**Product:** a compact cantilever XY robot. One axis lies on the machine bed and carries an arm that reaches out over the work.

**Who and why**
- Builders of small assembly, dispensing and test machines, who want two finished axes that they bolt down, plug in and fit with their own tool.

**Volume and price**
- 600 a year.
- Price to the machine builder: at most €2,500, without drives or cabinet.

**Performance**
- Stroke 100 × 100 mm.
- Payload 4 kg, with its centre of mass up to 50 mm in front of the tool face.
- Rated speed 1,000 mm/s on the bed axis and 500 mm/s on the arm; 0.3 g with full payload.
- Repeatability ±0.02 mm.
- Arm square to the bed axis within 0.1 mm in 300 mm.

**Size and mass**
- At most 420 mm along the arm, 360 mm along the bed axis and 230 mm high, in every position of the stroke, without the buyer's plugs and tool.
- At least 50 mm free under the arm beyond the bed axis.
- At most 7 kg.

**Fits to**
- Level bed: six M5 bolts from below, 44 mm across, in rows at 0, 100 and 175 mm. Two 5 mm pins at 25 and 75 mm, in line with the bolts on the arm side.
- Vertical tool plate: four M4 screws on 40 × 35 mm, two 3 mm pins 35 mm apart.
- Cabinet: 230 V servo drives with safe torque off, 200 W in all. Cables end in M12 connectors to IEC 61076-2, and one M8 sensor connector.
- 24 V, 2 A at the tool.

**Use and safety**
- Indoors, 10 to 40 °C, with dust and small parts falling on it.
- Limit and home signals on both axes.
- An axis that overruns at full speed must stop without damage.
- No plug may fit a socket of another voltage.
- Greasing without dismantling; no soldering on the robot.

---

**What the brief asks of the structure**

The worst place is the end of the arm's stroke, where the tool face's centre is 187.5 mm from the bed axis. The payload alone gives 39.2 N × 0.1875 m = 7.4 N m of roll. The arm's own weight brings this to about 10 N m, by estimate. The payload's centre of mass, 50 mm in front of the tool face, adds 39.2 N × 0.093 m = 3.6 N m of pitch. The bed axis moves about 7.5 kg: 3 kg of arm, 0.5 kg of carriage and 4 kg of payload. At 0.3 g that takes 22 N; friction and rotating parts raise it to an estimated 37 N.

**Decisions**

1. **Ball screws move both axes.** A belt along the stroke costs less, but its stretch goes straight into the tool's position. With a screw, a belt is needed only at the motor. There, 0.01 mm of stretch moves the X carriage 0.002 mm, since 90 mm of belt gives 20 mm of travel. The price aim decides for rolled C7 screws over ground ones, and for the motor's encoder without a linear scale.

2. **The leads follow from the speeds.** A 100 W motor turns at 3,000 rpm, or 50 rev/s. X needs a 20 mm lead for 1,000 mm/s, and Y a 10 mm lead for 500 mm/s. At 0.32 N m and 90% efficiency the rated thrust is 2π × 0.32 × 0.9 / lead: 90 N on X and 181 N on Y. The estimated needs are 37 and 34 N.

3. **Both motors fold back beside their screws.** An in-line X motor adds 23 mm of bearings, 25 mm of shaft and 78 mm of motor to the 250 mm of base and end cap. That makes 376 mm, over the 360 allowed. An in-line Y motor would lie in the path of the X cable chain. Two 30-tooth pulleys and a 9 mm HTD 3M belt join each motor to its screw. The peak torque pulls with 0.95 N m / 14.3 mm = 66 N. A pretension of 38 N a span keeps the slack side taut, as it loses only 33 N. The belt plate slides 1.5 mm each way to set it.

4. **The guides sit inside the base.** Two bought size 9 guides, with blocks 20 mm wide, beside the 22 mm nut would need 62 mm inside. Hardened strips pressed into the walls need 28 mm, which saves mass. The X ball rows are 27.6 mm apart, so 10 N m puts about 360 N on a row, and 400 N with the weight. Nineteen balls share it at 21 N each on average. Gothic races bear at 45°, so one row takes load up, down and sideways.

5. **One screw end is held, and the other floats.** Two 719/8 angular contact bearings sit at the motor end, and a 686 at the tip. Over 20 K the aluminium base outgrows the steel screw by 240 × 11 × 10⁻⁶ × 20 = 0.05 mm. The tail bearing can slide 0.5 mm inward and 0.8 mm outward.

6. **A steel strip closes the opening.** Bellows would have to fold into the 12.5 mm that the X cover leaves at each end of the stroke. The strip is 0.1 mm thick, lies on magnets and rises over the slider in 40 mm bends. Its stress there is 193,000 × 0.05 / 40 = 240 MPa.

7. **An angle bracket turns the arm on its side.** This gives the vertical tool face. The 8 mm adapter plate lies 57 mm above the bed, and the 12 mm upright holds Y by four M4 screws. One adapter dowel fits closely. The other enters a slot with 0.3 mm of play, 40 mm away, so the arm swings nearly 4 mrad each way for squaring. Four M5 bolts at 6 N m clamp with about 6 kN each. At 0.15 friction and 32 mm radius they hold 115 N m, too little for a full-speed overrun.

8. **Overrun has two steps.** On X the limits trip 1.5 mm outside the stroke, and polyurethane bumpers meet at 7 mm. On Y the limits trip at 5.5 and 2 mm, and the bumpers meet at 10 and 6 mm. A full-speed X coast brings 0.5 × 7.5 × 1² = 3.75 J, plus the rotating parts. Both axes are level, so neither has a brake.

9. **Cables arrive as finished leads.** Four cables run through the X chain, and the tool cable goes on through Y's. Bend radii are 33 and 41 mm for cables of up to 5 mm. Each module's three sensors plug into a junction block, so one five-core cable serves them. Panel sockets differ by coding or pin count, so voltages cannot be crossed there. On the robot the plugs differ in shape: 6.5 × 6.5 mm for a motor's 230 V, 5.5 × 7.5 mm for its 5 V encoder and 3 × 8.5 mm for the 24 V sensors. A square encoder socket would take the 230 V plug after a quarter turn, and a 6 × 4 mm sensor plug would enter both of a motor's sockets.

**How the pieces are made at 600 a year**

- Bases: extruded 6063-T6. The section gives the T-slots and magnet grooves; rail grooves and mating faces are milled.
- Rails: 100Cr6, milled, hardened and ground. The races are finished in the base, so both are true to one setting.
- Sliders: 16MnCr5, milled, case-hardened at the races and ground.
- Housings, belt plates, end caps, end blocks, adapter and upright: milled 6061-T6.
- Ball returns, return plates, strip guides and carriage covers: moulded acetal, as balls or strip rub on them. Belt covers: moulded ABS. All but the thin return plates are drafted.
- Sensor brackets, flags, trays, chain brackets and socket plate: DC01, laser cut, bent and zinc plated. The last three are also tumbled, as cables pass their edges.
- Retainers and spacers: turned C45, the same for both modules. Bumpers: turned from TPU tube.
- Sealing strips and their clamps: laser-cut stainless steel. Cable grips: laser-cut rubber.
- Bought: motors, screws, balls, bearings, pulleys, belts, sensors, chains and connectors.

**Assembly**

1. Press in the rails, roll the groove lips over them and grind the races. Glue in the magnets and slide in the T-slot nuts.
2. Load the slider with balls of the gauged grade, and run it in with its screw and nut.
3. Fit the root stop, bearing housing and bearings. Drive the nut's screws through the open tip once the screw has centred the nut.
4. Close the tip; fit sensors, strip and cover. Pull the strip flat and clamp it last, because the cover's ribs draw in length.
5. Hang the belt plate on two screws, fit motor, pulleys and belt, tension, tighten and cover.
6. Fit the X chain's tray and the socket panel. Bolt the angle bracket to X, square it with a dial, then mount Y.
7. Fit the Y tray, the chain brackets and the chains, pull the cables through and plug them in.

**Service**

- One nipple on each slider greases the nut and both ball circuits through an opening in the cover.
- The Y belt cover comes off only after the X chain's moving end is unbolted and swung aside.
- The bed axis can also be bolted from above with M4, once the sensor brackets are slid away.

**Check against the brief**

- Stroke: met, 100 × 100 mm.
- Payload: to be tested. Estimated static safety of the guides at peak thrust is 5 on X and 3.9 on Y.
- Speed: met as drive ratings. At 0.3 g a 100 mm move peaks near 540 mm/s, so X does not reach 1,000 mm/s within its stroke.
- Acceleration: met on estimate, from the thrusts above.
- Repeatability: to be tested. The nuts' axial play isn't specified yet, and must be before the screws are ordered.
- Squareness: set within 0.05 mm in 300 mm at assembly; to be measured on each robot.
- Size: met, about 375 × 325 × 203 mm, with both chains at their furthest.
- Free height: met, 56 mm, under the screws of the Y chain's fixed end.
- Mass: met on estimate, 5.5 to 6 kg.
- Bed, tool and cabinet connections: met. The tool plate must also carry the Y chain bracket, by two M4 screws 69.5 mm above the tool centre. The brief doesn't have these, so the buyer must still agree.
- Power: met, two 100 W motors at 230 V.
- Tool supply: met, 24 V, 2 A through both chains.
- Dust and temperature: sealing to be tested; the floating bearing takes the expansion. Across the X base, 35.4 × 11 × 10⁻⁶ × 20 = 0.008 mm takes 0.003 mm of the balls' 0.004 mm preload.
- Signals: met, two limits and a home sensor on each axis.
- Overrun: missed on X by estimate, and to be tested. Past a limit sensor the drive can stop X only from about 570 mm/s, by estimate; from full speed it meets the bumper. If that gives 7.5 mm like a spring, X slows at up to 1² / 0.0075 = 133 m/s². This puts 10 × 133 / 9.81 = 136 N m of yaw on the adapter's bolts, which hold 115 N m, so the arm can slip out of square. It must be pinned after squaring, or clamped harder. The X guide's estimated static safety is only 1.3 in such a hit, so the bumper's force must be measured.
- Greasing and no soldering: met.
- Voltage keying: met, at the panel and on the robot. There a socket is 0.1 mm larger than its plug. The power plug's 6.5 mm is too wide for the encoder socket's 5.6 mm, the encoder plug's 7.5 mm too long for the power socket's 6.6 mm, and the sensor plug's 8.5 mm too long for either. The sensor socket's 3.1 mm takes neither motor plug. Turned until its length fits a socket's length, a plug needs at least 7.5 mm across, where a motor's sockets have at most 6.6 mm. The motors must be ordered with sockets of these two shapes, and the junction blocks with the sensor plug's.
- Price: not costed; to be summed against €2,500 before release. Rolled screws, extruded bases, shared small parts and the missing linear scale serve it.

design.py (build123d, millimetres) builds the pieces and their assembly, and ends with product, the parts list, where each made piece names the folder of its shop programs. Its other words: bodies: what moves as one, the first standing still; joins: how the copies of a body hold; joints: a tree, each at 0 in the pose drawn; stops: copies that meet at the end of a range; loops: pins that close a linkage; couples: gears, screws, belts and cables; cables: drawn only; order: each copy with the way it comes from, and how far; show: about six seconds of the product at work; stands: false if it is held, hung or bolted down; mounted: what a wall, door or bench holds; bends: pressed aside as the other moves; carries: the load of its use; yearly: how many are made in a year; spec: the ratings, loads, sizes and flows of such a product; drives: what moves each axis; tools: tool points with their payload; unit: two parts of one bought reducer or screw. Part 1 of 3:

FILE: design.py
"""Cantilever XY robot: two ball screw modules with embedded guides, 100 x 100 stroke."""
import math
from collections import namedtuple
from dataclasses import dataclass
from functools import cache

from build123d import *


# ---------------------------------------------------------------- sizes
# A module's own frame: x along the base from its motor end, y across, z up from its underside.
BASE_LONG = 240
STROKE = 100
HOME = 70                       # carriage centre at the start of the stroke
LEDGE = 20
FLOOR = 4.5
BAND = (4.5, 15)                # sunk band along each side
MOUNT_AT = (25, 125, 200)
MOUNT_DOWEL_AT = (50, 100)
END_SCREW_Z = (6, 15.5)
END_DOWEL, END_DOWEL_Z = 2.5, 11
DOWEL_PRESS, DOWEL_SLIP = 0.02, 0.02
DOWEL_SLOT = 0.6                        # the second dowel of a pair enters a slot that is so much longer than wide
SQUARING_PLAY = 0.3                     # across the adapter plate's slot: the arm swings about the first dowel to be set square
SHY = 0.3                       # what is bolted to a base, or lies in it, stays so far behind its mating faces
SLOT_MOUTH, SLOT_WIDE, SLOT_LIP, SLOT_DEEP = 3.4, 5.7, 1.2, 4.1     # T-slot for DIN 562 M3 nuts
MAGNET_WIDE, MAGNET_DEEP = 2, 1

# A linear guide: ball, height of the races, the rail's section, radius of the balls' turn, and half the pitch of the ball returns' screws
Race = namedtuple("Race", "ball z high thick turn screws")
RAIL_PRESS, RAIL_LEAD = 0.03, 0.4               # a rail's fit in its groove; its chamfers lead it in, and take the lips that lock it
RACE_GAP = 0.2                                  # from the ball centres to the rail's and the slider's face
ARCH = 0.52                                     # radius of a gothic arch's flanks, in ball diameters
PRELOAD = 0.004                                 # the balls are picked so much larger than the races are gauged
RELIEF_WIDE, RELIEF_DEEP = 1, 0.35              # the grease groove at an arch's root
RETURN_PLAY, RETURN_LONG, RETURN_PLATE = 0.3, 6.5, 1
BALL_GAP, BALL_LEAD = 0.05, 0.2                 # between two balls, at least; the chamfer where they enter a race or a return way

SLIDER_FOOT = 5
TABLE_UNDER, CHANNEL, TABLE_TOP, PAD_TOP = 0.7, 5, 8.8, 11          # above the base's top
NECK_ROOT, ROOT_R = 5.3, 0.5                    # below the base's top
BRIDGE, BRIDGE_R = 36, 4.5                      # the middle of the table, which the strip passes over; before and behind it lies a bay
NUT_FLANGE = 4
GREASE_Z = 3
RISER, PLUG_DEEP = 4, 2.3
FLAG_SCREW_AT, FLAG_SCREW_Z = 2, 4.3
GUIDE_LONG, GUIDE_WIDE, GUIDE_BACK = 14, 14, 2.5
GUIDE_FOOT, GUIDE_SCREW_Z = 5.5, -2.4           # a strip guide stands on its bay's floor, so far below the base's top
PRESSER_AT = 40                                 # from the cover's middle to its ribs that press the strip down
COVER_TOP, COVER_STEP, COVER_TIP, COVER_WALL, COVER_TAPER = 10.8, 0.9, 5.3, 1.5, 4
NOSE_NOTCH = 2.6                                # above the base's top: the cover's nose passes over the strip clamp and its screws
DRAFT = 1

STRIP_T, STRIP_R, STRIP_SLOPE = 0.1, 40, 20     # the arch under the carriage cover bends the strip to 240 MPa
STRIP_END = 2
CLAMP_LONG, CLAMP_T = 9, 1
CLAMP_SCREW_AT, TRUSS_HEAD = 6, 1.1
BLOCK_LONG, BLOCK_BORE, BLOCK_UNDER = 12, 13, 11    # an end block ends so far under the screw's axis, above the rails and ball returns
BUMPER_D, BUMPER_BORE, BUMPER_SEAT = 18, 13.5, 3
BARB_D, BARB_GROOVE = 17.3, (18.2, 1.5)         # the seat's lip, and the groove behind it
BEAD, BEAD_NECK, BEAD_LEAD = 1.4, (17.2, 1.6), 0.5  # the bumper's bead, the neck behind it, and its lead-in

CAP_LONG = 10
TAIL_D, TAIL_OUT, TAIL_WIDE, TAIL_AT = 6, 13, 5, 0.5    # bearing 686
HOUSING_LONG = 11
SPIGOT_D, SPIGOT_END = 28, 14.5
FIXED_D, FIXED_OUT, FIXED_WIDE, FIXED_AT = 8, 19, 6, 1.5    # bearings 719/8
FIXED_END = FIXED_AT + 2 * FIXED_WIDE
SHOULDER_BORE = 15
RETAINER_T, RETAINER_CIRCLE = 2.5, 23.5
RETAINER_GAP = 0.7                              # under its rim: its lip still clamps a pair that is 0.5 narrow, the limit of ISO 492
SPACER_D, SPACER_LONG = 11, 4.5
LOCKNUT_D, LOCKNUT_T = 16, 5.3
PLATE_T, PLATE_OVER = 10, 24.5
PLATE_SCREWS = (17.5, 9)
TENSION = 1.5                                   # the belt plate slides so far each way, and is clamped at 38 N a span
BELT_COVER_DEEP, BELT_COVER_WALL, BELT_COVER_R = 22, 2, 3
CORNER, CORNER_DEEP = 6.6, 7                    # the belt cover's screw recesses
TEETH, BELT_PITCH, BELT_WIDE = 30, 3, 9         # HTD 3M: the peak torque pulls with 66 N, of 100 that it bears
PITCH_R = TEETH * BELT_PITCH / (2 * math.pi)
PULLEY_R = PITCH_R - 0.38
PULLEY_AT, PULLEY_HUB, PULLEY_LONG, PULLEY_SEAT = 23.5, 5.5, 16.5, 6
HUB_D, RIM_D, RIM_T, SET_SCREW = 22, 32, 0.8, 6     # a pulley's hub and flange, and the length of its set screws
BELT_AT = PULLEY_AT + (PULLEY_HUB + PULLEY_LONG) / 2
FLAT = 0.5                                      # depth of the flats under the set screws
MOTOR_SIDE, MOTOR_FLANGE, MOTOR_SEAM = 40, 5, 25.5
MOTOR_PILOT, MOTOR_CIRCLE, MOTOR_SHAFT, SHAFT_LONG = 30, 46, 8, 25      # 40 mm servo flange
LEADS_OUT, LEADS_LONG = 10, 22                  # the motor's lead housing

BRACKET_LONG, BRACKET_T, BRACKET_R = 52.5, 1.5, 1
BRACKET_SCREW_AT = 3.5
SENSOR_WIDE, SENSOR_HIGH, SENSOR_SLOT, SENSOR_HOLES = 13.6, 15.5, 5, 7      # EE-SX674 pattern
BEAM_AT, SENSOR_TAB, SLEEVE_END, SLEEVE_Z = 11, 3, 39, 3.2
FLAG_T = 0.8
SHEET_T, SHEET_R = 2, 2
X_SHEET_T, X_TRAY_LIFT = 3, 0.5                 # the X chain's tray and bracket; the tray stays clear of the bed


@dataclass(frozen=True)
class Module:
    name: str
    origin: tuple       # the motor end of the base's underside
    turn: tuple
    side: int           # the motor's side, along the module's y; the sensors lie opposite
    half: float         # half the base's width
    high: float
    room: float         # half the width inside
    axis: float         # height of the ball screw
    screw: float
    lead: float
    nut: tuple          # diameter, length, half the pitch of the flange screws
    race: Race
    body: float         # length of the slider and its races
    table: float        # half the width of its table
    grease: float       # the nipple, from the table's middle
    bumpers: tuple      # lengths at the root and at the tip
    flat: float         # half the length of the cover's flat
    nose: float         # half the cover's length
    tool: tuple         # the carriage's holes: half pitch along and across, thread, dowel
    pad: tuple          # length and width of a pad
    cover_screws: tuple
    mount: tuple        # the base's holes: half pitch across, thread, its depth, through hole, dowel
    block_screw_z: float
    centres: float      # from the ball screw to the motor
    motor_size: tuple   # length, and width of the lead housing
    beams: tuple        # sensors: limit, home, limit
    beam_y: float
    flag: float         # its length: the limits trip 1.5 or more outside the stroke
    shelf: float        # height of the sensors' seat

    waist = property(lambda m: m.room + 3)
    head = property(lambda m: m.room + 4.5)
    opening = property(lambda m: m.room - 3.5)
    slot_z = property(lambda m: m.high - 4.5)
    strip = property(lambda m: m.room + 0.25)
    magnet_y = property(lambda m: m.room - 1.3)
    clamp = property(lambda m: m.strip + 1.25)
    clamp_screw_y = property(lambda m: m.room - 6)
    end_screw_y = property(lambda m: m.half - 4.5)
    race_y = property(lambda m: m.room - RACE_GAP)
    race_deep = property(lambda m: m.race.ball / 2 + RELIEF_DEEP)
    return_bore = property(lambda m: m.race.ball + RETURN_PLAY)
    place = property(lambda m: Pos(m.origin) * Rot(*m.turn))
    carriage = property(lambda m: m.place * Pos(HOME, 0, 0))
    deck = property(lambda m: m.place * Pos(HOME, 0, m.high))
    # The drive's frame: z along the screw, away from the base; y toward the motor.
    drive = property(lambda m: m.place * Pos(0, 0, m.axis) * Rot(90 - 90 * m.side, 0, 0) * Rot(0, -90, 0))
    motor_turn = property(lambda m: 45 * m.side - 45)
    motor = property(lambda m: m.drive * Pos(0, m.centres, HOUSING_LONG) * Rot(0, 0, m.motor_turn))
    # The carriage's travel from home to each bumper.
    back = property(lambda m: BLOCK_LONG - BUMPER_SEAT + m.bumpers[0] + m.body / 2 - HOME)
    ahead = property(lambda m: BASE_LONG - BLOCK_LONG + BUMPER_SEAT - m.bumpers[1] - NUT_FLANGE - m.body / 2 - HOME)


X = Module("X", origin=(0, CAP_LONG + BASE_LONG, 0), turn=(0, 0, -90), side=-1, half=26, high=46, room=14, axis=23,
           screw=12, lead=20, nut=(22, 50, 9.5), race=Race(3.5, 8.2, 6.6, 3.7, 3.3, 3.2), body=68, table=25,
           grease=-7, bumpers=(20, 16), flat=43, nose=57.5, tool=(25, 20, 5, 4), pad=(12, 9),
           cover_screws=(12.5, 19.5), mount=(22, 5, 13, 4.4, 5), block_screw_z=26, centres=60, motor_size=(78, 26),
           beams=(62.5, 85, 177.5), beam_y=29, flag=12, shelf=26.5)
Y = Module("Y", origin=(17.5, 187, 95), turn=(90, 0, 0), side=1, half=21, high=39, room=11, axis=22,
           screw=10, lead=10, nut=(18, 42, 8), race=Race(2.5, 8, 5.6, 2.7, 2.5, 2.3), body=52, table=20.5,
           grease=7, bumpers=(25, 25), flat=26.5, nose=46, tool=(20, 17.5, 4, 3), pad=(10, 6),
           cover_screws=(11, 16.5), mount=(17.5, 4, 10, 3.4, 3), block_screw_z=25, centres=52.5, motor_size=(68, 18),
           beams=(57.5, 80, 179), beam_y=29.5, flag=14, shelf=22.5)
MODULES = (X, Y)

# The angle bracket between the modules, in the robot's frame.
X_HOME_Y = X.origin[1] - HOME
ADAPTER_Z, ADAPTER_T = X.high + PAD_TOP, 8
ADAPTER_X, ADAPTER_REACH = (-25.5, 24.5), 32
ARM_FRONT, ARM_END, ARM_R = 170.5, 152.5, 10
UPRIGHT_Y, UPRIGHT_T = Y.origin[1], 12
UPRIGHT_BACK = UPRIGHT_Y + UPRIGHT_T
UPRIGHT_Z = (ADAPTER_Z + ADAPTER_T, Y.origin[2] + Y.half)
UPRIGHT_SCREW_X, UPRIGHT_DOWEL_X = (-10, 25, 60, 95, 130), (8, 112)

# Closed energy chains, 20 x 50 and 20 x 38 inside. Each band is divided into the links that it bends by
LINK_HIGH, LINK_SIDE, LINK_ROOM = 28, 6, 20
LINK_CHEEK, LINK_PIN, LINK_PLAY = 4, 9, 0.2
END_LONG, END_BAR, END_FLOOR, END_SCREW_AT, END_SCREW_IN = 37, (15, 29), 3, 33, 12
GRIP_AT, GRIP_T, GRIP_OVER = 17, 6, 0.8         # the rubber cable grips under the end brackets' cross bars
# A chain's frame: the fixed end's pin, x toward the loop. bend: the most that two links allow; end: the moving end's pin at home.
Chain = namedtuple("Chain", "name wide pitch radius bend origin turn links end")
X_CHAIN = Chain("X", 62, 26, 33, 48, (-59, 103, X_TRAY_LIFT + X_SHEET_T + LINK_HIGH / 2), -90, 10, (-100, 93.5))
Y_CHAIN = Chain("Y", 50, 25, 41, 40, (79, 229, 77), 0, 15, (-51, 111.5))
CHAINS = (X_CHAIN, Y_CHAIN)
CABLE, TRUNK, EARTH_WIRE = 5, 4.5, 2    # motor, encoder and tool cables; the Y sensors' common cable; earth wires
LEAD = 2.8                      # the lead that an EE-SX674-WR sensor comes with
LANE_PITCH = 5.5
LANES = tuple(4 + k * LANE_PITCH for k in range(4))     # from the middle of the X chain: tool, power, encoder, sensors
X_TRAY_Y, X_TRAY_SCREWS, X_TRAY_SCREW_Z = (72, 178), (150, 170), 17
X_SHELF_SCREWS, Y_TRAY_SCREWS, UPRIGHT_TAP_Z = (-19, -1), (56, 129), 83
Y_TRAY_X = (40, 228)
HANGER_FACE, HANGER_FOOT, HANGER_HOLE_Z = 137, 157.5, 164.5
HANGER_PLATFORM, HANGER_ARM, HANGER_BACK = (-24, 48), (0, 202), 255
TIE_AT = (-17, 214)
SOCKET_X, SOCKET_Y, SOCKET_Z = tuple(range(-83, 18, 20)), 293, 60
SOCKET_PLATE_SCREW_X, SOCKET_SCREW_Y = 18, 257
EARTH_X = (-34, 0)                              # an earth screw for each power socket

# A latching plug: width and height of its nose, the corner that is cut off as its key, and the length of its body
Plug = namedtuple("Plug", "wide high key long")
# The narrower a nose is, the longer: none enters a socket of another voltage, whichever way it is turned
MOTOR_PLUG, ENCODER_PLUG, SENSOR_PLUG = Plug(6.5, 6.5, 1, 12), Plug(5.5, 7.5, -1, 12), Plug(3, 8.5, 1, 9)
PLUG_NOSE, PLUG_PLAY, PLUG_BARB = 5.5, 0.05, 0.4
# A module's three sensors plug into a junction block, which joins their 24 V and their 0 V
JUNCTION_LONG, JUNCTION_Y, JUNCTION_T, JUNCTION_PORTS, JUNCTION_SCREW = 30, (-8.5, 9.5), 11, (-9, 0, 9), 10.5
TRUNK_THREAD, TRUNK_PLUG = (8, 8), (9.5, 22)    # M8 to IEC 61076-2-104: diameter and length
X_JUNCTION_AT, Y_JUNCTION_AT = (44, 277, 2 * X.axis), (ADAPTER_X[0], 195.5, 80)     # under the socket plate; on the upright's end
CLIP_LONG, CLIP_T, CLIP_TAB = 10, 1.2, 2        # the screwed cable clips
WIDE_CLIP_Y, ARM_CLIP_AT = 214, (-7, 230)       # on the socket plate; on the X chain bracket
LEAD_CLIP_T, LEAD_PITCH = 0.8, 3                # the adhesive clips of the sensor leads
X_LEAD_CLIPS, Y_LEAD_CLIPS = (205, 155), ((-2, 164.5), (60, 180.5), (105, 180.5))   # under the X sensor brackets; on the adapter plate

PITCH = {1.6: 0.35, 2: 0.4, 3: 0.5, 4: 0.7, 5: 0.8}
CORE = {1.6: 1.25, 2: 1.6, 3: 2.5, 4: 3.3, 5: 4.2}
CLEAR = {1.6: 1.8, 2: 2.4, 3: 3.4, 4: 4.5, 5: 5.5}
LEAD_IN = 0.3
UP, DOWN, AHEAD, BACK, LEFT, RIGHT = (0, 0, 1), (0, 0, -1), (1, 0, 0), (-1, 0, 0), (0, 1, 0), (0, -1, 0)
LOW, HIGH = (Align.CENTER, Align.CENTER, Align.MIN), (Align.CENTER, Align.CENTER, Align.MAX)
BOTH = (1, -1)


# ---------------------------------------------------------------- features
# A set of like holes. kind: drilled, tapped, reamed or slotted; face: the way their mouths look; head: a counterbore's diameter and depth;
# pilot: the drill goes on past the tap or the reamer; lead: the chamfer of a drilled mouth; way: a slot's direction.
Holes = namedtuple("Holes", "name kind face at d deep through head pilot lead way", defaults=(False, None, True, 0, None))


def dowel_seats(name, face, at, dowel, deep, through=False, slot_play=DOWEL_SLIP):
    """What slips over two dowels: a hole locates it, and a slot that points at the hole clocks it"""
    way = tuple((Vector(at[1]) - Vector(at[0])).normalized())
    return [Holes(name, "reamed", face, at[:1], dowel + DOWEL_SLIP, deep, through),
            Holes(name, "slotted", face, at[1:], dowel + slot_play, deep, through, pilot=False, way=way)]


def drill_depth(h):
    """How far the drill's full diameter goes: past the tap or the reamer in a blind hole."""
    return h.deep if h.through or h.kind == "drilled" or not h.pilot else h.deep + (3 * PITCH[h.d] if h.kind == "tapped" else 0.6)


def drill_size(h):
    return {"drilled": h.d, "tapped": CORE.get(h.d), "reamed": h.d - 0.2}[h.kind]


def slot_cutter(h):
    with BuildPart() as p:
        with BuildSketch():
            SlotCenterToCenter(DOWEL_SLOT, h.d + 2 * LEAD_IN)
        extrude(amount=-LEAD_IN, taper=45)
        with BuildSketch():
            SlotCenterToCenter(DOWEL_SLOT, h.d)
        extrude(amount=-h.deep)
    return p.part


def hole_cutter(h):
    r, lead = h.d / 2, LEAD_IN if h.kind == "reamed" else h.lead
    if h.head:
        mouth = [(h.head[0] / 2, 0), (h.head[0] / 2, -h.head[1]), (r, -h.head[1])]
    else:
        mouth = [(r + lead, 0), (r, -lead)] if lead else [(r, 0)]
    pilot = [(drill_size(h) / 2, -h.deep), (drill_size(h) / 2, -drill_depth(h))] if drill_depth(h) > h.deep else []
    return turned([(0, 0), *mouth, (r, -h.deep), *pilot, (0, -drill_depth(h))])


def cut_holes(table):
    for h in table:
        cutter = slot_cutter(h) if h.kind == "slotted" else hole_cutter(h)
        with Locations(*seats(h)):
            add(cutter, mode=Mode.SUBTRACT)


def seat(at, face, way=None):
    return Plane(at, x_dir=way, z_dir=face).location


def seats(h, lift=0):
    """A place at each hole of a set, lift above its mouth."""
    return [seat(p, h.face, h.way) * Pos(0, 0, lift) for p in h.at]


def heads(h):
    return seats(h, -h.head[1] if h.head else 0)


def named(table, name):
    return [h for h in table if h.name == name]


def turned(profile):
    """A solid of revolution about z from (radius, height) points."""
    with BuildPart() as p:
        with BuildSketch(Plane.XZ):
            Polygon(*profile, align=None)
        revolve(axis=Axis.Z)
    return p.part


def outline(points, radii=None):
    """A polygon; radii rounds the corners that it names by their number."""
    with BuildSketch() as s:
        Polygon(*(points if sum(a[0] * b[1] - a[1] * b[0] for a, b in zip(points, points[1:] + points[:1])) > 0 else points[::-1]), align=None)
        for k, r in (radii or {}).items():
            fillet(s.vertices().sort_by_distance((*points[k], 0))[0], r)
    return s.sketch


def mirrored(half, radii=None):
    """A symmetric outline from its right half."""
    radii = radii or {}
    return outline(half + [(-a, b) for a, b in half[::-1]], radii | {-1 - k: r for k, r in radii.items()})


# A bent sheet's section: its middle line in (y, z), thickness and inside radius.
Fold = namedtuple("Fold", "line t r")


def folded(fold):
    line = [Vector(p) for p in fold.line]
    ways = [(b - a).normalized() for a, b in zip(line, line[1:])]
    left = [Vector(-w.Y, w.X) for w in ways]
    mitres = [left[0], *((a + b) / (1 + a.dot(b)) for a, b in zip(left, left[1:])), left[-1]]
    sides = [[tuple(p + n * (s * fold.t / 2))[:2] for p, n in zip(line, mitres)] for s in BOTH]
    radii = {}
    for k, (a, b) in enumerate(zip(ways, ways[1:]), 1):
        turns_left = a.cross(b).Z > 0
        radii[k], radii[-1 - k] = fold.r + fold.t * (not turns_left), fold.r + fold.t * turns_left
    return outline(sides[0] + sides[1][::-1], radii)


def bent_sheet(fold, x0, x1):
    extrude(Plane.YZ.offset(x0) * folded(fold), amount=x1 - x0, dir=AHEAD)


def trim_to_plan(points, radii=None):
    extrude(outline(points, radii), amount=250, both=True, mode=Mode.INTERSECT)


def punch(face, points, d, t):
    with Locations(*[seat(p, face) for p in points]):
        Cylinder(d / 2, t, align=HIGH, mode=Mode.SUBTRACT)


def grid(a, b):
    return [(i * a, j * b) for i in BOTH for j in BOTH]


# ---------------------------------------------------------------- base, rails and ends
def base_half_section(m):
    h, slot, groove = m.high, m.slot_z, m.magnet_y
    lip, back = m.head - SLOT_LIP, m.head - SLOT_DEEP
    return [(m.half - 0.5, 0), (m.half, 0.5), (m.half, BAND[0]), (m.half - 0.4, BAND[0] + 0.4), (m.half - 0.4, BAND[1] - 0.4),
            (m.half, BAND[1]), (m.half, LEDGE - 0.8), (m.half - 0.8, LEDGE), (m.waist, LEDGE), (m.waist, h - 9.3), (m.head, h - 8.6),
            (m.head, slot - SLOT_MOUTH / 2), (lip, slot - SLOT_MOUTH / 2), (lip, slot - SLOT_WIDE / 2), (back, slot - SLOT_WIDE / 2),
            (back, slot + SLOT_WIDE / 2), (lip, slot + SLOT_WIDE / 2), (lip, slot + SLOT_MOUTH / 2), (m.head, slot + SLOT_MOUTH / 2),
            (m.head, h - 0.6), (m.head - 0.6, h), (groove + MAGNET_WIDE / 2, h), (groove + MAGNET_WIDE / 2, h - MAGNET_DEEP),
            (groove - MAGNET_WIDE / 2, h - MAGNET_DEEP), (groove - MAGNET_WIDE / 2, h), (m.opening, h), (m.opening, h - 5),
            (m.room, h - 8.5), (m.room, FLOOR)]


def end_screws(m, x):
    return [(x, s * m.end_screw_y, z) for s in BOTH for z in END_SCREW_Z]


def end_dowels(m, x):
    return [(x, s * (m.end_screw_y + 1), END_DOWEL_Z) for s in BOTH]


def base_holes(m):
    """A base is bolted from below by its threads; bolts from above, through the holes, go in with the sensor brackets slid aside."""
    y, thread, deep, through, dowel = m.mount
    mounts, dowels = [(x, s * y, 0) for x in MOUNT_AT for s in BOTH], [(x, y, 0) for x in MOUNT_DOWEL_AT]
    table = [Holes("mounting holes", "drilled", DOWN, mounts, through, LEDGE, True),
             Holes("mounting threads", "tapped", DOWN, mounts, thread, deep),
             *([Holes("locating holes", "reamed", DOWN, dowels, dowel, 6.5)] if m is X else dowel_seats("locating holes", DOWN, dowels, dowel, 6.5))]
    for x, face in ((0, BACK), (BASE_LONG, AHEAD)):
        table += [Holes("end threads", "tapped", face, end_screws(m, x), 3, 9),
                  Holes("end dowels", "reamed", face, end_dowels(m, x), END_DOWEL - DOWEL_PRESS, 4, pilot=False)]
    for s in BOTH:
        table += [Holes("block screws", "drilled", (0, s, 0), [(x, s * m.waist, m.block_screw_z) for x in (CLAMP_SCREW_AT, BASE_LONG - CLAMP_SCREW_AT)],
                        CLEAR[3], m.waist - m.room, True)]
    if m is X:
        table += [Holes("tray threads", "tapped", RIGHT, [(m.origin[1] - y, -m.half, X_TRAY_SCREW_Z) for y in X_TRAY_SCREWS], 3, 7)]
    return table


def rail_seat(m):
    """The groove for a rail: its floor, and its lower and upper flank"""
    half = (m.race.high - RAIL_PRESS) / 2
    return m.room + m.race.thick, m.race.z - half, m.race.z + half


def base(m):
    """Each rail is pressed in sideways, and the groove's two lips are then rolled over its front chamfers"""
    (floor, low, high), lip = rail_seat(m), m.room + RAIL_LEAD
    grooves = mirrored([(m.room, low + RAIL_LEAD), (lip, low), (floor, low), (floor, high), (lip, high), (m.room, high - RAIL_LEAD)])
    with BuildPart() as p:
        with BuildSketch(Plane.YZ):
            add(mirrored(base_half_section(m)))
            add(grooves, mode=Mode.SUBTRACT)
        extrude(amount=BASE_LONG)
        cut_holes(base_holes(m))
    return p.part


def make_x_base():
    return base(X)


def make_y_base():
    return base(Y)


def arch(m):
    """The radius of a race's flanks, and how far their centres lie beyond the ball's, across and up: the balls bear at 45 degrees."""
    r = ARCH * m.race.ball
    return r, (r - (m.race.ball - PRELOAD) / 2) / math.sqrt(2)


def raceway(m):
    """The section that a row of balls runs in: two gothic arches, relieved at their roots"""
    r, shift = arch(m)
    with BuildSketch() as s:
        Circle(m.race.ball)
        for centre in grid(shift, shift):
            with Locations(centre):
                Circle(r, mode=Mode.INTERSECT)
        SlotOverall(2 * m.race_deep, RELIEF_WIDE)
    return s.sketch


def rail(m):
    """The origin lies on the line of the ball centres; the rail is on its +y side. The balls press it onto its groove's floor"""
    with BuildPart() as p:
        with BuildSketch(Plane.YZ.offset(SHY)) as s:
            with Locations((RACE_GAP, 0)):
                Rectangle(m.race.thick, m.race.high, align=(Align.MIN, Align.CENTER))
            chamfer(s.vertices(), RAIL_LEAD)
            add(raceway(m), mode=Mode.SUBTRACT)
        extrude(amount=BASE_LONG - 2 * SHY)
    return p.part


def make_x_rail():
    return rail(X)


def make_y_rail():
    return rail(Y)


def cap_outline(m):
    half = m.half - 0.5
    return mirrored([(half, 0.5), (half, LEDGE), (m.waist, LEDGE), (m.waist, m.high - 10.5), (m.head, m.high - 9), (m.head, m.high)],
                    {0: 1, 1: 2, 2: 1.6, 3: 1.6, 5: 0.6})


CAP_NOTCH = (3, 6, 2.5)         # the run-out of the T-slot's mouth: width, length, depth
TAIL_SEAT, TAIL_ROOM = 6.5, (11.6, 8.3)


def cap_holes(m):
    return [Holes("cap screws", "drilled", AHEAD, end_screws(m, CAP_LONG), CLEAR[3], CAP_LONG, True, (6.2, 3.2)),
            *dowel_seats("dowels", BACK, end_dowels(m, 0), END_DOWEL, 4.3)]


def end_cap(m):
    wide, long, deep = CAP_NOTCH
    with BuildPart() as p:
        extrude(Plane.YZ * cap_outline(m), amount=CAP_LONG, dir=AHEAD)
        with Locations(seat((0, 0, m.axis), AHEAD)):
            Cylinder(TAIL_OUT / 2 + 0.005, TAIL_SEAT, align=LOW, mode=Mode.SUBTRACT)
            Cylinder(TAIL_ROOM[0] / 2, TAIL_ROOM[1], align=LOW, mode=Mode.SUBTRACT)
            Cone(TAIL_OUT / 2 + 0.5, TAIL_OUT / 2 - 0.5, 1, align=LOW, mode=Mode.SUBTRACT)
        for s in BOTH:
            with BuildPart(mode=Mode.SUBTRACT):
                with Locations((0, s * (m.head - deep + 4), m.slot_z)):
                    notch = Box(2 * long, 8, wide)
                fillet(notch.edges(), wide / 2 - 0.01)
        cut_holes(cap_holes(m))
    return p.part


def make_x_end_cap():
    return end_cap(X)


def make_y_end_cap():
    return end_cap(Y)


def block_outline(m):
    """Its sides fit between the base's milled walls; it stays clear of all that is left as extruded."""
    side, tongue = m.room - 0.05, m.opening - 0.3
    return mirrored([(side, m.axis - BLOCK_UNDER), (side, m.high - 9.5), (tongue, m.high - 9.5 + side - tongue), (tongue, m.high)], {0: 0.5, 2: 3.2})


def block_holes(m):
    side = m.room - 0.05
    return [Holes("screw way", "drilled", AHEAD, [(BLOCK_LONG, 0, m.axis)], BLOCK_BORE, BLOCK_LONG, True, (BARB_D, BUMPER_SEAT)),
            Holes("clamp threads", "tapped", UP, [(CLAMP_SCREW_AT, s * m.clamp_screw_y, m.high) for s in BOTH], 3, 8),
            *[Holes("side thread", "tapped", (0, s, 0), [(CLAMP_SCREW_AT, s * side, m.block_screw_z)], 3, side - 4, True) for s in BOTH]]


def end_block(m):
    """Fills each end of the base: anchors the sealing strip and carries a bumper"""
    with BuildPart() as p:
        extrude(Plane.YZ * block_outline(m), amount=BLOCK_LONG, dir=AHEAD)
        cut_holes(block_holes(m))
        with Locations(seat((BLOCK_LONG - BUMPER_SEAT, 0, m.axis), AHEAD)):
            Cylinder(BARB_GROOVE[0] / 2, BARB_GROOVE[1], align=LOW, mode=Mode.SUBTRACT)
    return p.part


def make_x_end_block():
    return end_block(X)


def make_y_end_block():
    return end_block(Y)


def tube(outer, bore, long):
    with BuildPart() as p:
        with BuildSketch():
            Circle(outer / 2)
            Circle(bore / 2, mode=Mode.SUBTRACT)
        extrude(amount=long)
    return p.part


def bumper(long):
    """Polyurethane, 95 Shore A. Its bead snaps behind the lip of an end block's seat"""
    r, bore, neck, shoulder = BUMPER_D / 2, BUMPER_BORE / 2, BEAD_NECK[0] / 2, BEAD + BEAD_NECK[1]
    with BuildPart() as p:
        with BuildSketch(Plane.XZ):
            Polygon((bore, 0), (r - BEAD_LEAD, 0), (r, BEAD_LEAD), (r, BEAD), (neck, BEAD), (neck, shoulder), (r, shoulder), (r, long), (bore, long), align=None)
        revolve(axis=Axis.Z)
    return p.part


def make_x_root_bumper():
    return bumper(X.bumpers[0])


def make_x_tip_bumper():
    return bumper(X.bumpers[1])


def make_y_bumper():
    return bumper(Y.bumpers[0])


# ---------------------------------------------------------------- carriage
def pad_centres(m):
    return [(i * m.tool[0], s * (m.table - m.pad[1] / 2)) for i in (-1, 0, 1) for s in BOTH]


def slider_sizes(m):
    """Half widths of the body, the neck and the strip's channel."""
    return m.room - 2 * RACE_GAP, m.opening - 0.5, m.strip + 0.5


def slider_holes(m):
    """Grease goes from the nipple down the riser, round the ball nut and into it, and on through the cross holes to both ball circuits."""
    along, across, thread, dowel = m.tool
    end, top, h, r, nipple = m.body / 2, m.high + PAD_TOP, m.high, m.race, [(m.grease, m.side * m.table, m.high + GREASE_Z)]
    table = [Holes("tool threads", "tapped", UP, [(x, y, top) for x, y in grid(along, across)], thread, PAD_TOP - TABLE_UNDER, True),
             Holes("tool dowels", "reamed", UP, [(0, s * across, top) for s in BOTH], dowel - DOWEL_PRESS * (m is X), 4.2),
             Holes("cover threads", "tapped", UP, [(x, y, h + TABLE_TOP) for x, y in grid(*m.cover_screws)], 3, TABLE_TOP - TABLE_UNDER, True),
             Holes("screw way", "drilled", BACK, [(-end, 0, m.axis)], m.screw + 2, m.body - m.nut[1] + NUT_FLANGE, True),
             Holes("nut threads", "tapped", AHEAD, [(end, y, m.axis + z) for y, z in grid(m.nut[2], m.nut[2])], 2, 5),
             Holes("grease riser", "drilled", DOWN, [(m.grease, 0, SLIDER_FOOT)], RISER + 0.05, h + GREASE_Z - SLIDER_FOOT),
             Holes("grease way", "drilled", (0, m.side, 0), nipple, 2.1, m.table - 1),
             Holes("nipple thread", "tapped", (0, m.side, 0), nipple, 3, 4.5)]
    for e in BOTH:
        table += [Holes("ball returns", "drilled", (e, 0, 0), [(e * end, s * (m.race_y - 2 * r.turn), r.z) for s in BOTH], m.return_bore, end, lead=BALL_LEAD),
                  Holes("return threads", "tapped", (e, 0, 0), [(e * end, s * r.screws, r.z) for s in BOTH], 2, 4.5),
                  Holes("guide thread", "tapped", (e, 0, 0), [(e * BRIDGE / 2, 0, h + GUIDE_SCREW_Z)], 3, 4.5),
                  Holes("flag threads", "tapped", (0, e, 0), [(s * FLAG_SCREW_AT, e * m.table, h + FLAG_SCREW_Z) for s in BOTH], 1.6, 4.7),
                  Holes("cross holes", "drilled", (0, e, 0), [(m.grease, e * m.race_y, r.z)], 1.2, m.race_y - 1)]
    return table


def nut_bore(m):
    """Diameter and depth of the ball nut's seat. The nut floats in it until the fixed bearings hold the screw, and is tightened from the tip."""
    return m.nut[0] + 0.2, m.nut[1] - NUT_FLANGE + 1


def bay_half(m):
    return slider_sizes(m)[2] + 0.3


def strip_bay(m):
    """The room at one end of the bridge, in which the strip comes down over its guide"""
    with BuildPart() as p:
        with BuildSketch(Plane.XY.offset(m.high - GUIDE_FOOT)):
            with Locations((BRIDGE / 2, 0)):
                RectangleRounded(m.body, 2 * bay_half(m), BRIDGE_R, align=(Align.MIN, Align.CENTER))
        extrude(amount=GUIDE_FOOT + PAD_TOP)
        fillet(p.edges().group_by(Axis.Z)[0], ROOT_R)
    return p.part


def slider(m):
    h, (body, neck, channel), (bore, deep), bay, ball = m.high, slider_sizes(m), nut_bore(m), strip_bay(m), m.race.ball / 2
    section = mirrored([(body, SLIDER_FOOT), (body, h - NECK_ROOT - body + neck), (neck, h - NECK_ROOT), (neck, h + TABLE_UNDER),
                        (m.table, h + TABLE_UNDER), (m.table, h + TABLE_TOP), (channel, h + TABLE_TOP), (channel, h + CHANNEL)], {3: ROOT_R, 7: ROOT_R})
    with BuildPart() as p:
        with BuildSketch(Plane.YZ):
            add(section)
            with Locations(*[(s * m.race_y, m.race.z) for s in BOTH]):
                add(raceway(m), mode=Mode.SUBTRACT)
        extrude(amount=m.body / 2, both=True)
        with PolarLocations(0, 2):
            add(bay, mode=Mode.SUBTRACT)
        with BuildSketch(Plane.XY.offset(h + TABLE_TOP)):
            with Locations(*pad_centres(m)):
                Rectangle(*m.pad)
        extrude(amount=PAD_TOP - TABLE_TOP)
        with Locations(seat((m.body / 2, 0, m.axis), BACK)):
            Cylinder(bore / 2, deep, align=LOW, mode=Mode.SUBTRACT)
            Cone(bore / 2 + LEAD_IN, bore / 2 - LEAD_IN, 2 * LEAD_IN, align=LOW, mode=Mode.SUBTRACT)
        with Locations(*[seat((x, y, m.race.z), (-x, 0, 0)) for x, y in grid(m.body / 2, m.race_y)]):
            Cone(ball + BALL_LEAD, ball - BALL_LEAD, 2 * BALL_LEAD, align=LOW, mode=Mode.SUBTRACT)
        cut_holes(slider_holes(m))
    return p.part


def make_x_slider():
    return slider(X)


def make_y_slider():
    return slider(Y)


def return_hollows(m):
    """The outer walls of two turns, with room for the return plate's islands, and the screw holes; the larger return is cored out between them."""
    with BuildPart() as p:
        with Locations(*[(s * (m.race_y - m.race.turn), 0, 0) for s in BOTH]):
            Torus(m.race.turn, m.return_bore / 2, rotation=(90, 0, 0))
            Cylinder(m.race.turn, m.return_bore, rotation=(90, 0, 0))
        with Locations(*[(s * m.race.screws, 0, 0) for s in BOTH]):
            Cone(1.17, 1.05, RETURN_LONG, align=LOW)
        if m is X:
            Cone(1.17, 1.05, RETURN_LONG, align=LOW)
    return p.part


def ball_return(m):
    """Closes both ball circuits at one end of the slider; its tongues reach into the rails and scoop the balls out"""
    hollows = return_hollows(m)
    with BuildPart() as p:
        with BuildSketch():
            Rectangle(2 * slider_sizes(m)[0], m.return_bore + 2)
            Rectangle(2 * (m.race_y + 0.36 * m.race.ball), 0.44 * m.race.ball)
        extrude(amount=RETURN_LONG, taper=DRAFT)
        add(hollows, mode=Mode.SUBTRACT)
    return p.part


def make_x_ball_return():
    return ball_return(X)


def make_y_ball_return():
    return ball_return(Y)


def plate_ways(m):
    """Where the balls and the screws pass a return plate."""
    with BuildPart() as p:
        with Locations(*[(s * y, 0, 0) for s in BOTH for y in (m.race_y, m.race_y - 2 * m.race.turn)]):
            Cylinder(m.return_bore / 2, RETURN_PLATE, align=LOW)
        with Locations(*[(s * m.race.screws, 0, 0) for s in BOTH]):
            Cylinder(1.05, RETURN_PLATE, align=LOW)
    return p.part


def return_plate(m):
    """Lies between slider and ball return. Its two half-round islands are the inner walls of the turns, and pilot the ball return"""
    ways, middle, turn, r = plate_ways(m), m.race_y - m.race.turn, m.race.turn, m.return_bore / 2
    with BuildPart() as p:
        Box(2 * slider_sizes(m)[0], m.return_bore + 2, RETURN_PLATE, align=LOW)
        for s in BOTH:
            with BuildSketch(Plane.XY.offset(RETURN_PLATE)):
                with Locations((s * middle, 0)):
                    Rectangle(turn - 0.7 * r, 2 * r - 0.1, align=(Align.MAX, Align.CENTER))
                with Locations((s * middle - turn, 0)):
                    Circle(r, mode=Mode.SUBTRACT)
            revolve(axis=Axis((s * middle, 0, RETURN_PLATE), LEFT), revolution_arc=180)
        add(ways, mode=Mode.SUBTRACT)
    return p.part


def make_x_return_plate():
    return return_plate(X)


def make_y_return_plate():
    return return_plate(Y)


def strip_arch(start):
    """Corners of the strip's middle line where it comes down from the bridge's end at x = start."""
    slope = math.radians(STRIP_SLOPE)
    knee = start + STRIP_R * math.tan(slope / 2)
    return [(knee, CHANNEL + 0.1 + STRIP_T / 2), (knee + (CHANNEL + 0.1) / math.tan(slope), STRIP_T / 2)]


def guide_underside():
    """The strip guide's lower contour, from its heel to its tip."""
    return [(-1, 1 + ROOT_R - GUIDE_FOOT), (ROOT_R, -GUIDE_FOOT), (GUIDE_BACK, -GUIDE_FOOT), (GUIDE_BACK + 0.13, 2.6), (4, 2.6), (GUIDE_LONG, 0.8)]


def guide_slot():
    with BuildPart() as p:
        with BuildSketch(Plane.YZ):
            with Locations((0, GUIDE_SCREW_Z - 2)):
                SlotCenterToCenter(4, 3.2, rotation=90)
        extrude(amount=GUIDE_BACK + 0.5)
    return p.part


def make_strip_guide():
    """Leads the strip up over the slider"""
    knee, top = strip_arch(0)[0][0], CHANNEL + 0.08
    tip = top - (GUIDE_LONG - knee) * math.tan(math.radians(STRIP_SLOPE))
    ramp = outline([(-1, -GUIDE_FOOT), (GUIDE_LONG, -GUIDE_FOOT), (GUIDE_LONG, tip), (knee, top), (-1, top)], {3: STRIP_R})
    slot = guide_slot()
    with BuildPart() as p:
        extrude(Plane.XZ * outline([*guide_underside(), (GUIDE_LONG, top + 1), (-1, top + 1)]), amount=GUIDE_WIDE, both=True)
        extrude(Plane.XZ * ramp, amount=GUIDE_WIDE, both=True, mode=Mode.INTERSECT)
        with BuildSketch(Plane.XY.offset(-GUIDE_FOOT)):
            Rectangle(2 * GUIDE_LONG, GUIDE_WIDE, align=(Align.MIN, Align.CENTER))
        extrude(amount=12, taper=0.6, mode=Mode.INTERSECT)
        add(slot, mode=Mode.SUBTRACT)
    return p.part


def cover_plan(m, inset=0):
    wide = m.table + COVER_WALL + 0.3 - inset
    half = [(m.nose - inset, COVER_TAPER - wide), (m.nose - inset, wide - COVER_TAPER), (m.flat, wide)]
    return mirrored([(m.flat, -wide), *half], {1: 4 - inset, 2: 4 - inset})


def cover_room(m):
    """What a carriage cover leaves free: its inside but for the two pressing ribs, and a notch in each nose and skirt."""
    roof = mirrored([(m.nose, 0), (m.nose, COVER_TIP - COVER_WALL), (m.flat, TABLE_TOP - 0.5), (m.flat - 0.3, TABLE_TOP)])
    with BuildPart() as p:
        extrude(Plane.XY.offset(TABLE_UNDER) * cover_plan(m, COVER_WALL), amount=COVER_TOP, taper=DRAFT)
        extrude(Plane.XZ * roof, amount=2 * m.table, both=True, mode=Mode.INTERSECT)
        for e in BOTH:
            for z, long, half in (TABLE_UNDER, 3.4, m.clamp + 1), (NOSE_NOTCH, 3, m.clamp):
                with BuildSketch(Plane.XY.offset(z)):
                    with Locations((e * (m.nose - 1), 0)):
                        Rectangle(long, 2 * half)
            loft()
        with BuildSketch(Plane.XY.offset(TABLE_UNDER)):
            with Locations(*[(e * PRESSER_AT, 0) for e in BOTH]):
                Rectangle(1, 2 * m.strip - 4)
        extrude(amount=TABLE_TOP, taper=-DRAFT, mode=Mode.SUBTRACT)
        with BuildSketch(Plane.XY.offset(TABLE_UNDER)):
            with Locations((math.copysign(1.5, m.grease), m.side * (m.table + 1))):
                Rectangle(20, 5)
            with Locations((0, -m.side * (m.table + 1))):
                Rectangle(m.flag + 2, 5)
        extrude(amount=6.3, taper=5)
    return p.part


def carriage_cover(m):
    shoulder = COVER_TOP - COVER_STEP
    roof = mirrored([(m.nose, 0), (m.nose, COVER_TIP), (m.flat, shoulder)])
    room, plan = cover_room(m), Plane.XY.offset(TABLE_UNDER) * cover_plan(m)
    with BuildPart() as p:
        extrude(plan, amount=COVER_TOP, taper=DRAFT)
        extrude(Plane.XZ * roof, amount=2 * m.table, both=True, mode=Mode.INTERSECT)
        fillet([e for e in p.edges() if min(v.Z for v in e.vertices()) > 2 and abs(e.center().X) > m.flat + 1], 0.6)
        with BuildPart() as flat:
            with BuildSketch(Plane.XY.offset(TABLE_UNDER)):
                Rectangle(2 * m.flat + 0.6, plan.bounding_box().size.Y)
            extrude(amount=COVER_TOP - TABLE_UNDER, taper=DRAFT)
            chamfer(flat.edges().group_by(Axis.Z)[-1], 0.5)
        add(room, mode=Mode.SUBTRACT)
        with BuildSketch(Plane.XY.offset(TABLE_TOP)):
            with Locations(*pad_centres(m)):
                Rectangle(m.pad[0] + 0.3, m.pad[1] + 0.3)
        extrude(amount=PAD_TOP, mode=Mode.SUBTRACT)
        with Locations(*[(x, y, COVER_TOP) for x, y in grid(*m.cover_screws)]):
            Cone(0.35, 3.35, 3, align=HIGH, mode=Mode.SUBTRACT)
            Cylinder(1.6, 3, align=HIGH, mode=Mode.SUBTRACT)
    return p.part


def make_x_carriage_cover():
    return carriage_cover(X)


def make_y_carriage_cover():
    return carriage_cover(Y)


def strip_fold():
    ramp = strip_arch(BRIDGE / 2)
    line = [(STRIP_END, STRIP_T / 2), *[(HOME - x, z) for x, z in ramp[::-1]], *[(HOME + x, z) for x, z in ramp], (BASE_LONG - STRIP_END, STRIP_T / 2)]
    return Fold(line, STRIP_T, STRIP_R)


def sealing_strip(m):
    """Its own y runs along the module. It is flat as made, and is drawn as it lies over the slider."""
    with BuildPart() as p:
        bent_sheet(strip_fold(), -m.strip, m.strip)
        punch(UP, [(s * m.clamp_screw_y, y, STRIP_T) for s in BOTH for y in (CLAMP_SCREW_AT, BASE_LONG - CLAMP_SCREW_AT)], CLEAR[3], STRIP_T)
    return p.part


def make_x_sealing_strip():
    return sealing_strip(X)


def make_y_sealing_strip():
    return sealing_strip(Y)


def strip_clamp(m):
    with BuildPart() as p:
        with BuildSketch():
            RectangleRounded(CLAMP_LONG, 2 * m.clamp, 1.5)
        extrude(amount=CLAMP_T)
        punch(UP, [(0, s * m.clamp_screw_y, CLAMP_T) for s in BOTH], CLEAR[3], CLAMP_T)
    return p.part


def make_x_strip_clamp():
    return strip_clamp(X)


def make_y_strip_clamp():
    return strip_clamp(Y)


# ---------------------------------------------------------------- fixed bearing and belt drive
def plate_screws():
    return grid(*PLATE_SCREWS)


def retainer_screws():
    return grid(RETAINER_CIRCLE / math.sqrt(8), RETAINER_CIRCLE / math.sqrt(8))


def housing_outline(m):
    return mirrored([(m.half, SHY), (m.half, 2 * m.axis)], {0: 1, 1: 1})


def housing_holes(m):
    table = [Holes("housing screws", "drilled", BACK, end_screws(m, -HOUSING_LONG), CLEAR[3], HOUSING_LONG, True, (6, 3.5)),
             Holes("plate threads", "tapped", BACK, [(-HOUSING_LONG, y, m.axis + z) for z, y in plate_screws()], 3, 7),
             Holes("retainer threads", "tapped", BACK, [(-SPIGOT_END, y, m.axis + z) for y, z in retainer_screws()], 2, 6.5),
             *dowel_seats("dowels", AHEAD, end_dowels(m, 0), END_DOWEL, 4.3)]
    if m is X:
        x = m.origin[1] - SOCKET_SCREW_Y
        table += [Holes("socket plate threads", "tapped", UP, [(x, s * SOCKET_PLATE_SCREW_X, 2 * m.axis) for s in BOTH], 3, 7),
                  Holes("earth thread", "tapped", UP, [(x, EARTH_X[1], 2 * m.axis)], 4, 7)]
    return table


def bearing_housing(m):
    spigot, seat_r = SPIGOT_D / 2 - 0.05, FIXED_OUT / 2
    boss = turned([(0, HOUSING_LONG), (spigot, HOUSING_LONG), (spigot, SPIGOT_END - LEAD_IN), (spigot - LEAD_IN, SPIGOT_END), (0, SPIGOT_END)])
    bore = turned([(0, 0), (SHOULDER_BORE / 2, 0), (SHOULDER_BORE / 2, FIXED_AT), (seat_r, FIXED_AT), (seat_r, SPIGOT_END - LEAD_IN),
                   (seat_r + LEAD_IN, SPIGOT_END), (0, SPIGOT_END)])
    with BuildPart() as p:
        extrude(Plane.YZ * housing_outline(m), amount=HOUSING_LONG, dir=BACK)
        with Locations(seat((0, 0, m.axis), BACK)):
            add(boss)
            add(bore, mode=Mode.SUBTRACT)
        cut_holes(housing_holes(m))
    return p.part


def make_x_bearing_housing():
    return bearing_housing(X)


def make_y_bearing_housing():
    return bearing_housing(Y)


RETAINER_D, RETAINER_LIP = SPIGOT_D - 0.4, FIXED_OUT - 0.1


def retainer_holes():
    return [Holes("screws", "drilled", UP, [(x, y, RETAINER_T) for x, y in retainer_screws()], 2.2, RETAINER_T, True)]


def make_bearing_retainer():
    """Clamps the outer rings of the fixed bearings"""
    lip, bore = SPIGOT_END + RETAINER_GAP - FIXED_END, SHOULDER_BORE / 2
    with BuildPart() as p:
        with BuildSketch(Plane.XZ):
            Polygon((bore, -lip), (RETAINER_LIP / 2 - LEAD_IN, -lip), (RETAINER_LIP / 2, LEAD_IN - lip), (RETAINER_LIP / 2, 0),
                    (RETAINER_D / 2, 0), (RETAINER_D / 2, RETAINER_T), (bore, RETAINER_T), align=None)
        revolve(axis=Axis.Z)
        cut_holes(retainer_holes())
    return p.part


SPACER_BORE = 8.1

def make_bearing_spacer():
    """Between the inner rings and the locknut"""
    with BuildPart() as p:
        add(tube(SPACER_D, SPACER_BORE, SPACER_LONG))
        chamfer(p.edges().filter_by(GeomType.CIRCLE).group_by(SortBy.RADIUS)[0], LEAD_IN)
    return p.part


def drive_plan(m, inset=0):
    """The outline of the belt plate and of its cover."""
    return mirrored(drive_corners(m, inset)[:2], {k: BELT_COVER_R - inset for k in (0, 1)})


def drive_corners(m, inset):
    return [(s * (m.axis - SHY - inset), y) for s in BOTH for y in (inset - m.half, m.centres + PLATE_OVER - inset)]


def motor_screws(turn=0):
    return [(MOTOR_CIRCLE / 2 * math.cos(a), MOTOR_CIRCLE / 2 * math.sin(a)) for a in (math.radians(45 + turn), math.radians(225 + turn))]


PLATE_RECESS = (6.2, 3.5)       # round the slots, for the screw heads


def plate_holes(m):
    return [Holes("motor threads", "tapped", DOWN, [(x, m.centres + y, 0) for x, y in motor_screws(m.motor_turn)], 4, PLATE_T, True),
            Holes("cover threads", "tapped", UP, [(x, y, PLATE_T) for x, y in drive_corners(m, CORNER / 2)], 3, 6.5)]


def belt_plate(m):
    pilot = MOTOR_PILOT / 2 + 0.01
    with BuildPart() as p:
        extrude(drive_plan(m), amount=PLATE_T, dir=UP)
        with BuildSketch():
            SlotCenterToCenter(2 * TENSION, SPIGOT_D, rotation=90)
            with Locations(*plate_screws()):
                SlotCenterToCenter(2 * TENSION, CLEAR[3], rotation=90)
            with Locations((0, m.centres)):
                Circle(pilot)
        extrude(amount=PLATE_T, mode=Mode.SUBTRACT)
        with BuildSketch(Plane.XY.offset(PLATE_T)):
            with Locations(*plate_screws()):
                SlotCenterToCenter(2 * TENSION, PLATE_RECESS[0], rotation=90)
        extrude(amount=-PLATE_RECESS[1], mode=Mode.SUBTRACT)
        chamfer([e for e in p.edges().group_by(Axis.Z)[0] if abs(e.center().X) < pilot + 0.1 and -16 < e.center().Y < m.centres + 16], LEAD_IN)
        cut_holes(plate_holes(m))
    return p.part


def make_x_belt_plate():
    return belt_plate(X)


def make_y_belt_plate():
    return belt_plate(Y)


def belt_room(m):
    with BuildPart() as p:
        with BuildSketch():
            add(drive_plan(m, BELT_COVER_WALL))
            with Locations(*drive_corners(m, 0)):
                RectangleRounded(2 * CORNER + 3, 2 * CORNER + 3, 4.5, mode=Mode.SUBTRACT)
        extrude(amount=BELT_COVER_DEEP - BELT_COVER_WALL, taper=DRAFT)
        fillet(p.edges().group_by(Axis.Z)[-1], 0.7)
    return p.part


def belt_cover(m):
    room, floor = belt_room(m), BELT_COVER_DEEP - CORNER_DEEP
    with BuildPart() as p:
        extrude(drive_plan(m), amount=BELT_COVER_DEEP, dir=UP, taper=0.6)
        fillet(p.edges().group_by(Axis.Z)[-1], 0.8)
        with BuildSketch(Plane.XY.offset(floor)):
            with Locations(*drive_corners(m, 0)):
                RectangleRounded(2 * CORNER, 2 * CORNER, 3)
        extrude(amount=CORNER_DEEP, taper=-DRAFT, mode=Mode.SUBTRACT)
        with Locations(*drive_corners(m, CORNER / 2)):
            Cone(1.6, 1.75, floor, align=LOW, mode=Mode.SUBTRACT)
        add(room, mode=Mode.SUBTRACT)
    return p.part


def make_x_belt_cover():
    return belt_cover(X)


def make_y_belt_cover():
    return belt_cover(Y)


# ---------------------------------------------------------------- sensor brackets and flags
def bracket_fold(m):
    """y runs out from the base's side, z up from the sensor's seat."""
    return Fold([(BRACKET_T / 2, m.slot_z - m.shelf + 3.8), (BRACKET_T / 2, -BRACKET_T / 2), (m.beam_y - m.head + SENSOR_WIDE / 2, -BRACKET_T / 2)],
                BRACKET_T, BRACKET_R)


def sensor_bracket(m, hand):
    """The sensor's lead runs toward hand * x."""
    middle, end = m.beam_y - m.head, hand * BRACKET_LONG
    with BuildPart() as p:
        bent_sheet(bracket_fold(m), min(0, end), max(0, end))
        trim_to_plan([(0, 0), (end, 0), (end, middle + SENSOR_WIDE / 2), (0, middle + SENSOR_WIDE / 2)], {2: 1, 3: 1})
        with BuildSketch():
            with Locations((end - hand * 8, middle)):
                RectangleRounded(5.6, 4.8, 0.8)
            with Locations((end, middle)):
                Rectangle(12, 2.8)
            with Locations(*[(end - hand * 2.8, middle + s * 3.8) for s in BOTH]):
                Circle(1.2)
        extrude(amount=-BRACKET_T, mode=Mode.SUBTRACT)
        punch(LEFT, [(x, BRACKET_T, m.slot_z - m.shelf) for x in (hand * BRACKET_SCREW_AT, end - hand * BRACKET_SCREW_AT)], CLEAR[3], BRACKET_T)
        punch(UP, [(hand * BRACKET_SCREW_AT, middle + s * SENSOR_HOLES / 2, 0) for s in BOTH], 3.2, BRACKET_T)
    return p.part


def make_x_limit_bracket():
    return sensor_bracket(X, X.side)


def make_x_home_bracket():
    return sensor_bracket(X, -X.side)


def make_y_limit_bracket():
    return sensor_bracket(Y, Y.side)


def make_y_home_bracket():
    return sensor_bracket(Y, -Y.side)


def flag_fold(m):
    """y runs out from the slider's side, z up from the base's top."""
    out = m.beam_y - m.table
    return Fold([(FLAG_T / 2, FLAG_SCREW_Z + 2.2), (FLAG_T / 2, 0.6), (out, 0.6), (out, m.shelf - m.high + 9)], FLAG_T, FLAG_T)


def flag(m):
    with BuildPart() as p:
        bent_sheet(flag_fold(m), -m.flag / 2, m.flag / 2)
        fillet(p.edges().filter_by(Axis.Y).group_by(Axis.Z)[0], 1.5)
        punch(LEFT, [(s * FLAG_SCREW_AT, FLAG_T, FLAG_SCREW_Z) for s in BOTH], CLEAR[1.6], FLAG_T)
    return p.part


def make_x_flag():
    return flag(X)


def make_y_flag():
    return flag(Y)


# ---------------------------------------------------------------- angle bracket, trays and chain brackets
def adapter_outline():
    (left, right), front, rear = ADAPTER_X, X_HOME_Y - ADAPTER_REACH, X_HOME_Y + ADAPTER_REACH
    return outline([(left, front), (right, front), (right, ARM_FRONT), (ARM_END, ARM_FRONT), (ARM_END, UPRIGHT_BACK), (right + 2, UPRIGHT_BACK),
                    (right + 2, rear), (left, rear)], {2: ARM_R, 5: 6})


def upright_joint(xs, z):
    return [(x, UPRIGHT_Y + UPRIGHT_T / 2, z) for x in xs]


def adapter_holes():
    along, across, thread, dowel = X.tool
    return [Holes("carriage bolts", "drilled", UP, [(x, X_HOME_Y + y, UPRIGHT_Z[0]) for x, y in grid(across, along)], CLEAR[thread], ADAPTER_T, True),
            *dowel_seats("carriage dowels", DOWN, [(s * across, X_HOME_Y, ADAPTER_Z) for s in BOTH], dowel, ADAPTER_T, True, SQUARING_PLAY),
            Holes("upright screws", "drilled", DOWN, upright_joint(UPRIGHT_SCREW_X, ADAPTER_Z), CLEAR[4], ADAPTER_T, True, (8, 4.2)),
            Holes("upright dowels", "reamed", UP, upright_joint(UPRIGHT_DOWEL_X, UPRIGHT_Z[0]), 4 - DOWEL_PRESS, 5)]


def make_adapter_plate():
    with BuildPart() as p:
        extrude(Plane.XY.offset(ADAPTER_Z) * adapter_outline(), amount=ADAPTER_T, dir=UP)
        cut_holes(adapter_holes())
    return p.part


def junction_place(m):
    return seat(X_JUNCTION_AT, DOWN, BACK) if m is X else seat(Y_JUNCTION_AT, BACK, UP)


def junction_screws(m):
    return [tuple((junction_place(m) * Pos(s * JUNCTION_SCREW, 0, 0)).position) for s in BOTH]


def upright_holes():
    (x0, _, z0), (across, thread, _, _, dowel) = Y.origin, Y.mount
    return [Holes("module screws", "drilled", LEFT, [(x0 + x, UPRIGHT_BACK, z0 + s * across) for x in MOUNT_AT[:2] for s in BOTH], CLEAR[thread], UPRIGHT_T, True),
            Holes("module dowels", "reamed", RIGHT, [(x0 + x, UPRIGHT_Y, z0 + across) for x in MOUNT_DOWEL_AT], dowel - DOWEL_PRESS, 5),
            Holes("foot threads", "tapped", DOWN, upright_joint(UPRIGHT_SCREW_X, UPRIGHT_Z[0]), 4, 10),
            *dowel_seats("foot dowels", DOWN, upright_joint(UPRIGHT_DOWEL_X, UPRIGHT_Z[0]), 4, 5.5),
            Holes("junction threads", "tapped", BACK, junction_screws(Y), 3, 6),
            Holes("tray threads", "tapped", LEFT, [(x, UPRIGHT_BACK, UPRIGHT_TAP_Z) for x in X_SHELF_SCREWS + Y_TRAY_SCREWS], 4, 7.5)]


def upright_outline():
    return outline([(ADAPTER_X[0], UPRIGHT_Z[0]), (ARM_END, UPRIGHT_Z[0]), (ARM_END, UPRIGHT_Z[1]), (ADAPTER_X[0], UPRIGHT_Z[1])])


def make_upright():
    with BuildPart() as p:
        extrude(Plane.XZ.offset(-UPRIGHT_Y) * upright_outline(), amount=UPRIGHT_T, dir=LEFT)
        cut_holes(upright_holes())
    return p.part


def chain_frame(c):
    return Pos(c.origin) * Rot(0, 0, c.turn)


def moving_end(c):
    return chain_frame(c) * Pos(c.end[0], 0, c.end[1]) * Rot(0, 180, 0)


def end_frame(c, moving):
    """One end of a chain, and the way along x that its tail lies."""
    return (moving_end(c), 1) if moving else (chain_frame(c), -1)


def end_seats(c, moving):
    """The screws' places on the sheet under one end of a chain."""
    frame, s = end_frame(c, moving)
    return [tuple(round(v, 3) for v in (frame * Pos(s * END_SCREW_AT, k * (c.wide / 2 - END_SCREW_IN), s * LINK_HIGH / 2)).position) for k in BOTH]


def sheet(c):
    return X_SHEET_T if c is X_CHAIN else SHEET_T


def sheet_under(c, moving):
    """Height of the middle of that sheet."""
    return end_seats(c, moving)[0][2] - sheet(c) / 2


BOLTED_ENDS = ((X_CHAIN, True), (Y_CHAIN, False), (Y_CHAIN, True))      # the X tray has no room for nuts, and is tapped
X_TRAY_PLACE = Rot(0, 0, 90)        # the tray's own x runs along the X module, its y away from it
X_TRAY_FOLD = Fold([(X.half + X_SHEET_T / 2, LEDGE + 3), (X.half + X_SHEET_T / 2, sheet_under(X_CHAIN, False)),
                    (X_CHAIN.wide / 2 - X_CHAIN.origin[0], sheet_under(X_CHAIN, False))], X_SHEET_T, SHEET_R)


def x_tray_threads():
    return [Holes("chain threads", "tapped", UP, [(y, -x, z) for x, y, z in end_seats(X_CHAIN, False)], 3, X_SHEET_T, True)]


def make_x_chain_tray():
    """Lies under the X chain's lower run"""
    (front, rear), flange, inner, edge = X_TRAY_Y, X_TRAY_SCREWS[0] - 8, X.half + 9, X_TRAY_FOLD.line[-1][0]
    with BuildPart() as p:
        bent_sheet(X_TRAY_FOLD, front, rear)
        trim_to_plan([(flange, 0), (rear, 0), (rear, inner + 10), (flange, edge), (front, edge), (front, inner), (flange, inner)],
                     {k: 2 for k in range(2, 7)})
        punch(LEFT, [(y, X.half + X_SHEET_T, X_TRAY_SCREW_Z) for y in X_TRAY_SCREWS], CLEAR[3], X_SHEET_T)
        cut_holes(x_tray_threads())
    return p.part


X_SHELF_FOLD = Fold([(UPRIGHT_BACK + X_SHEET_T / 2, UPRIGHT_TAP_Z - 6), (UPRIGHT_BACK + X_SHEET_T / 2, sheet_under(X_CHAIN, True)),
                     (UPRIGHT_BACK + 43, sheet_under(X_CHAIN, True))], X_SHEET_T, SHEET_R)


def clip_half(count):
    """Half the width inside a clip for so many cables."""
    return ((count - 1) * LANE_PITCH + CABLE) / 2


def clip_screw_x(count):
    return -clip_half(count) - CLIP_T - 3.5


def clip_thread(at, count, t):
    return Holes("clip thread", "tapped", UP, [(at[0] + clip_screw_x(count), *at[1:])], 3, t, True)


ARM_CLIP = (*ARM_CLIP_AT, X_SHELF_FOLD.line[-1][1] + X_SHEET_T / 2)


def x_shelf_threads():
    return [clip_thread(ARM_CLIP, 2, X_SHEET_T)]
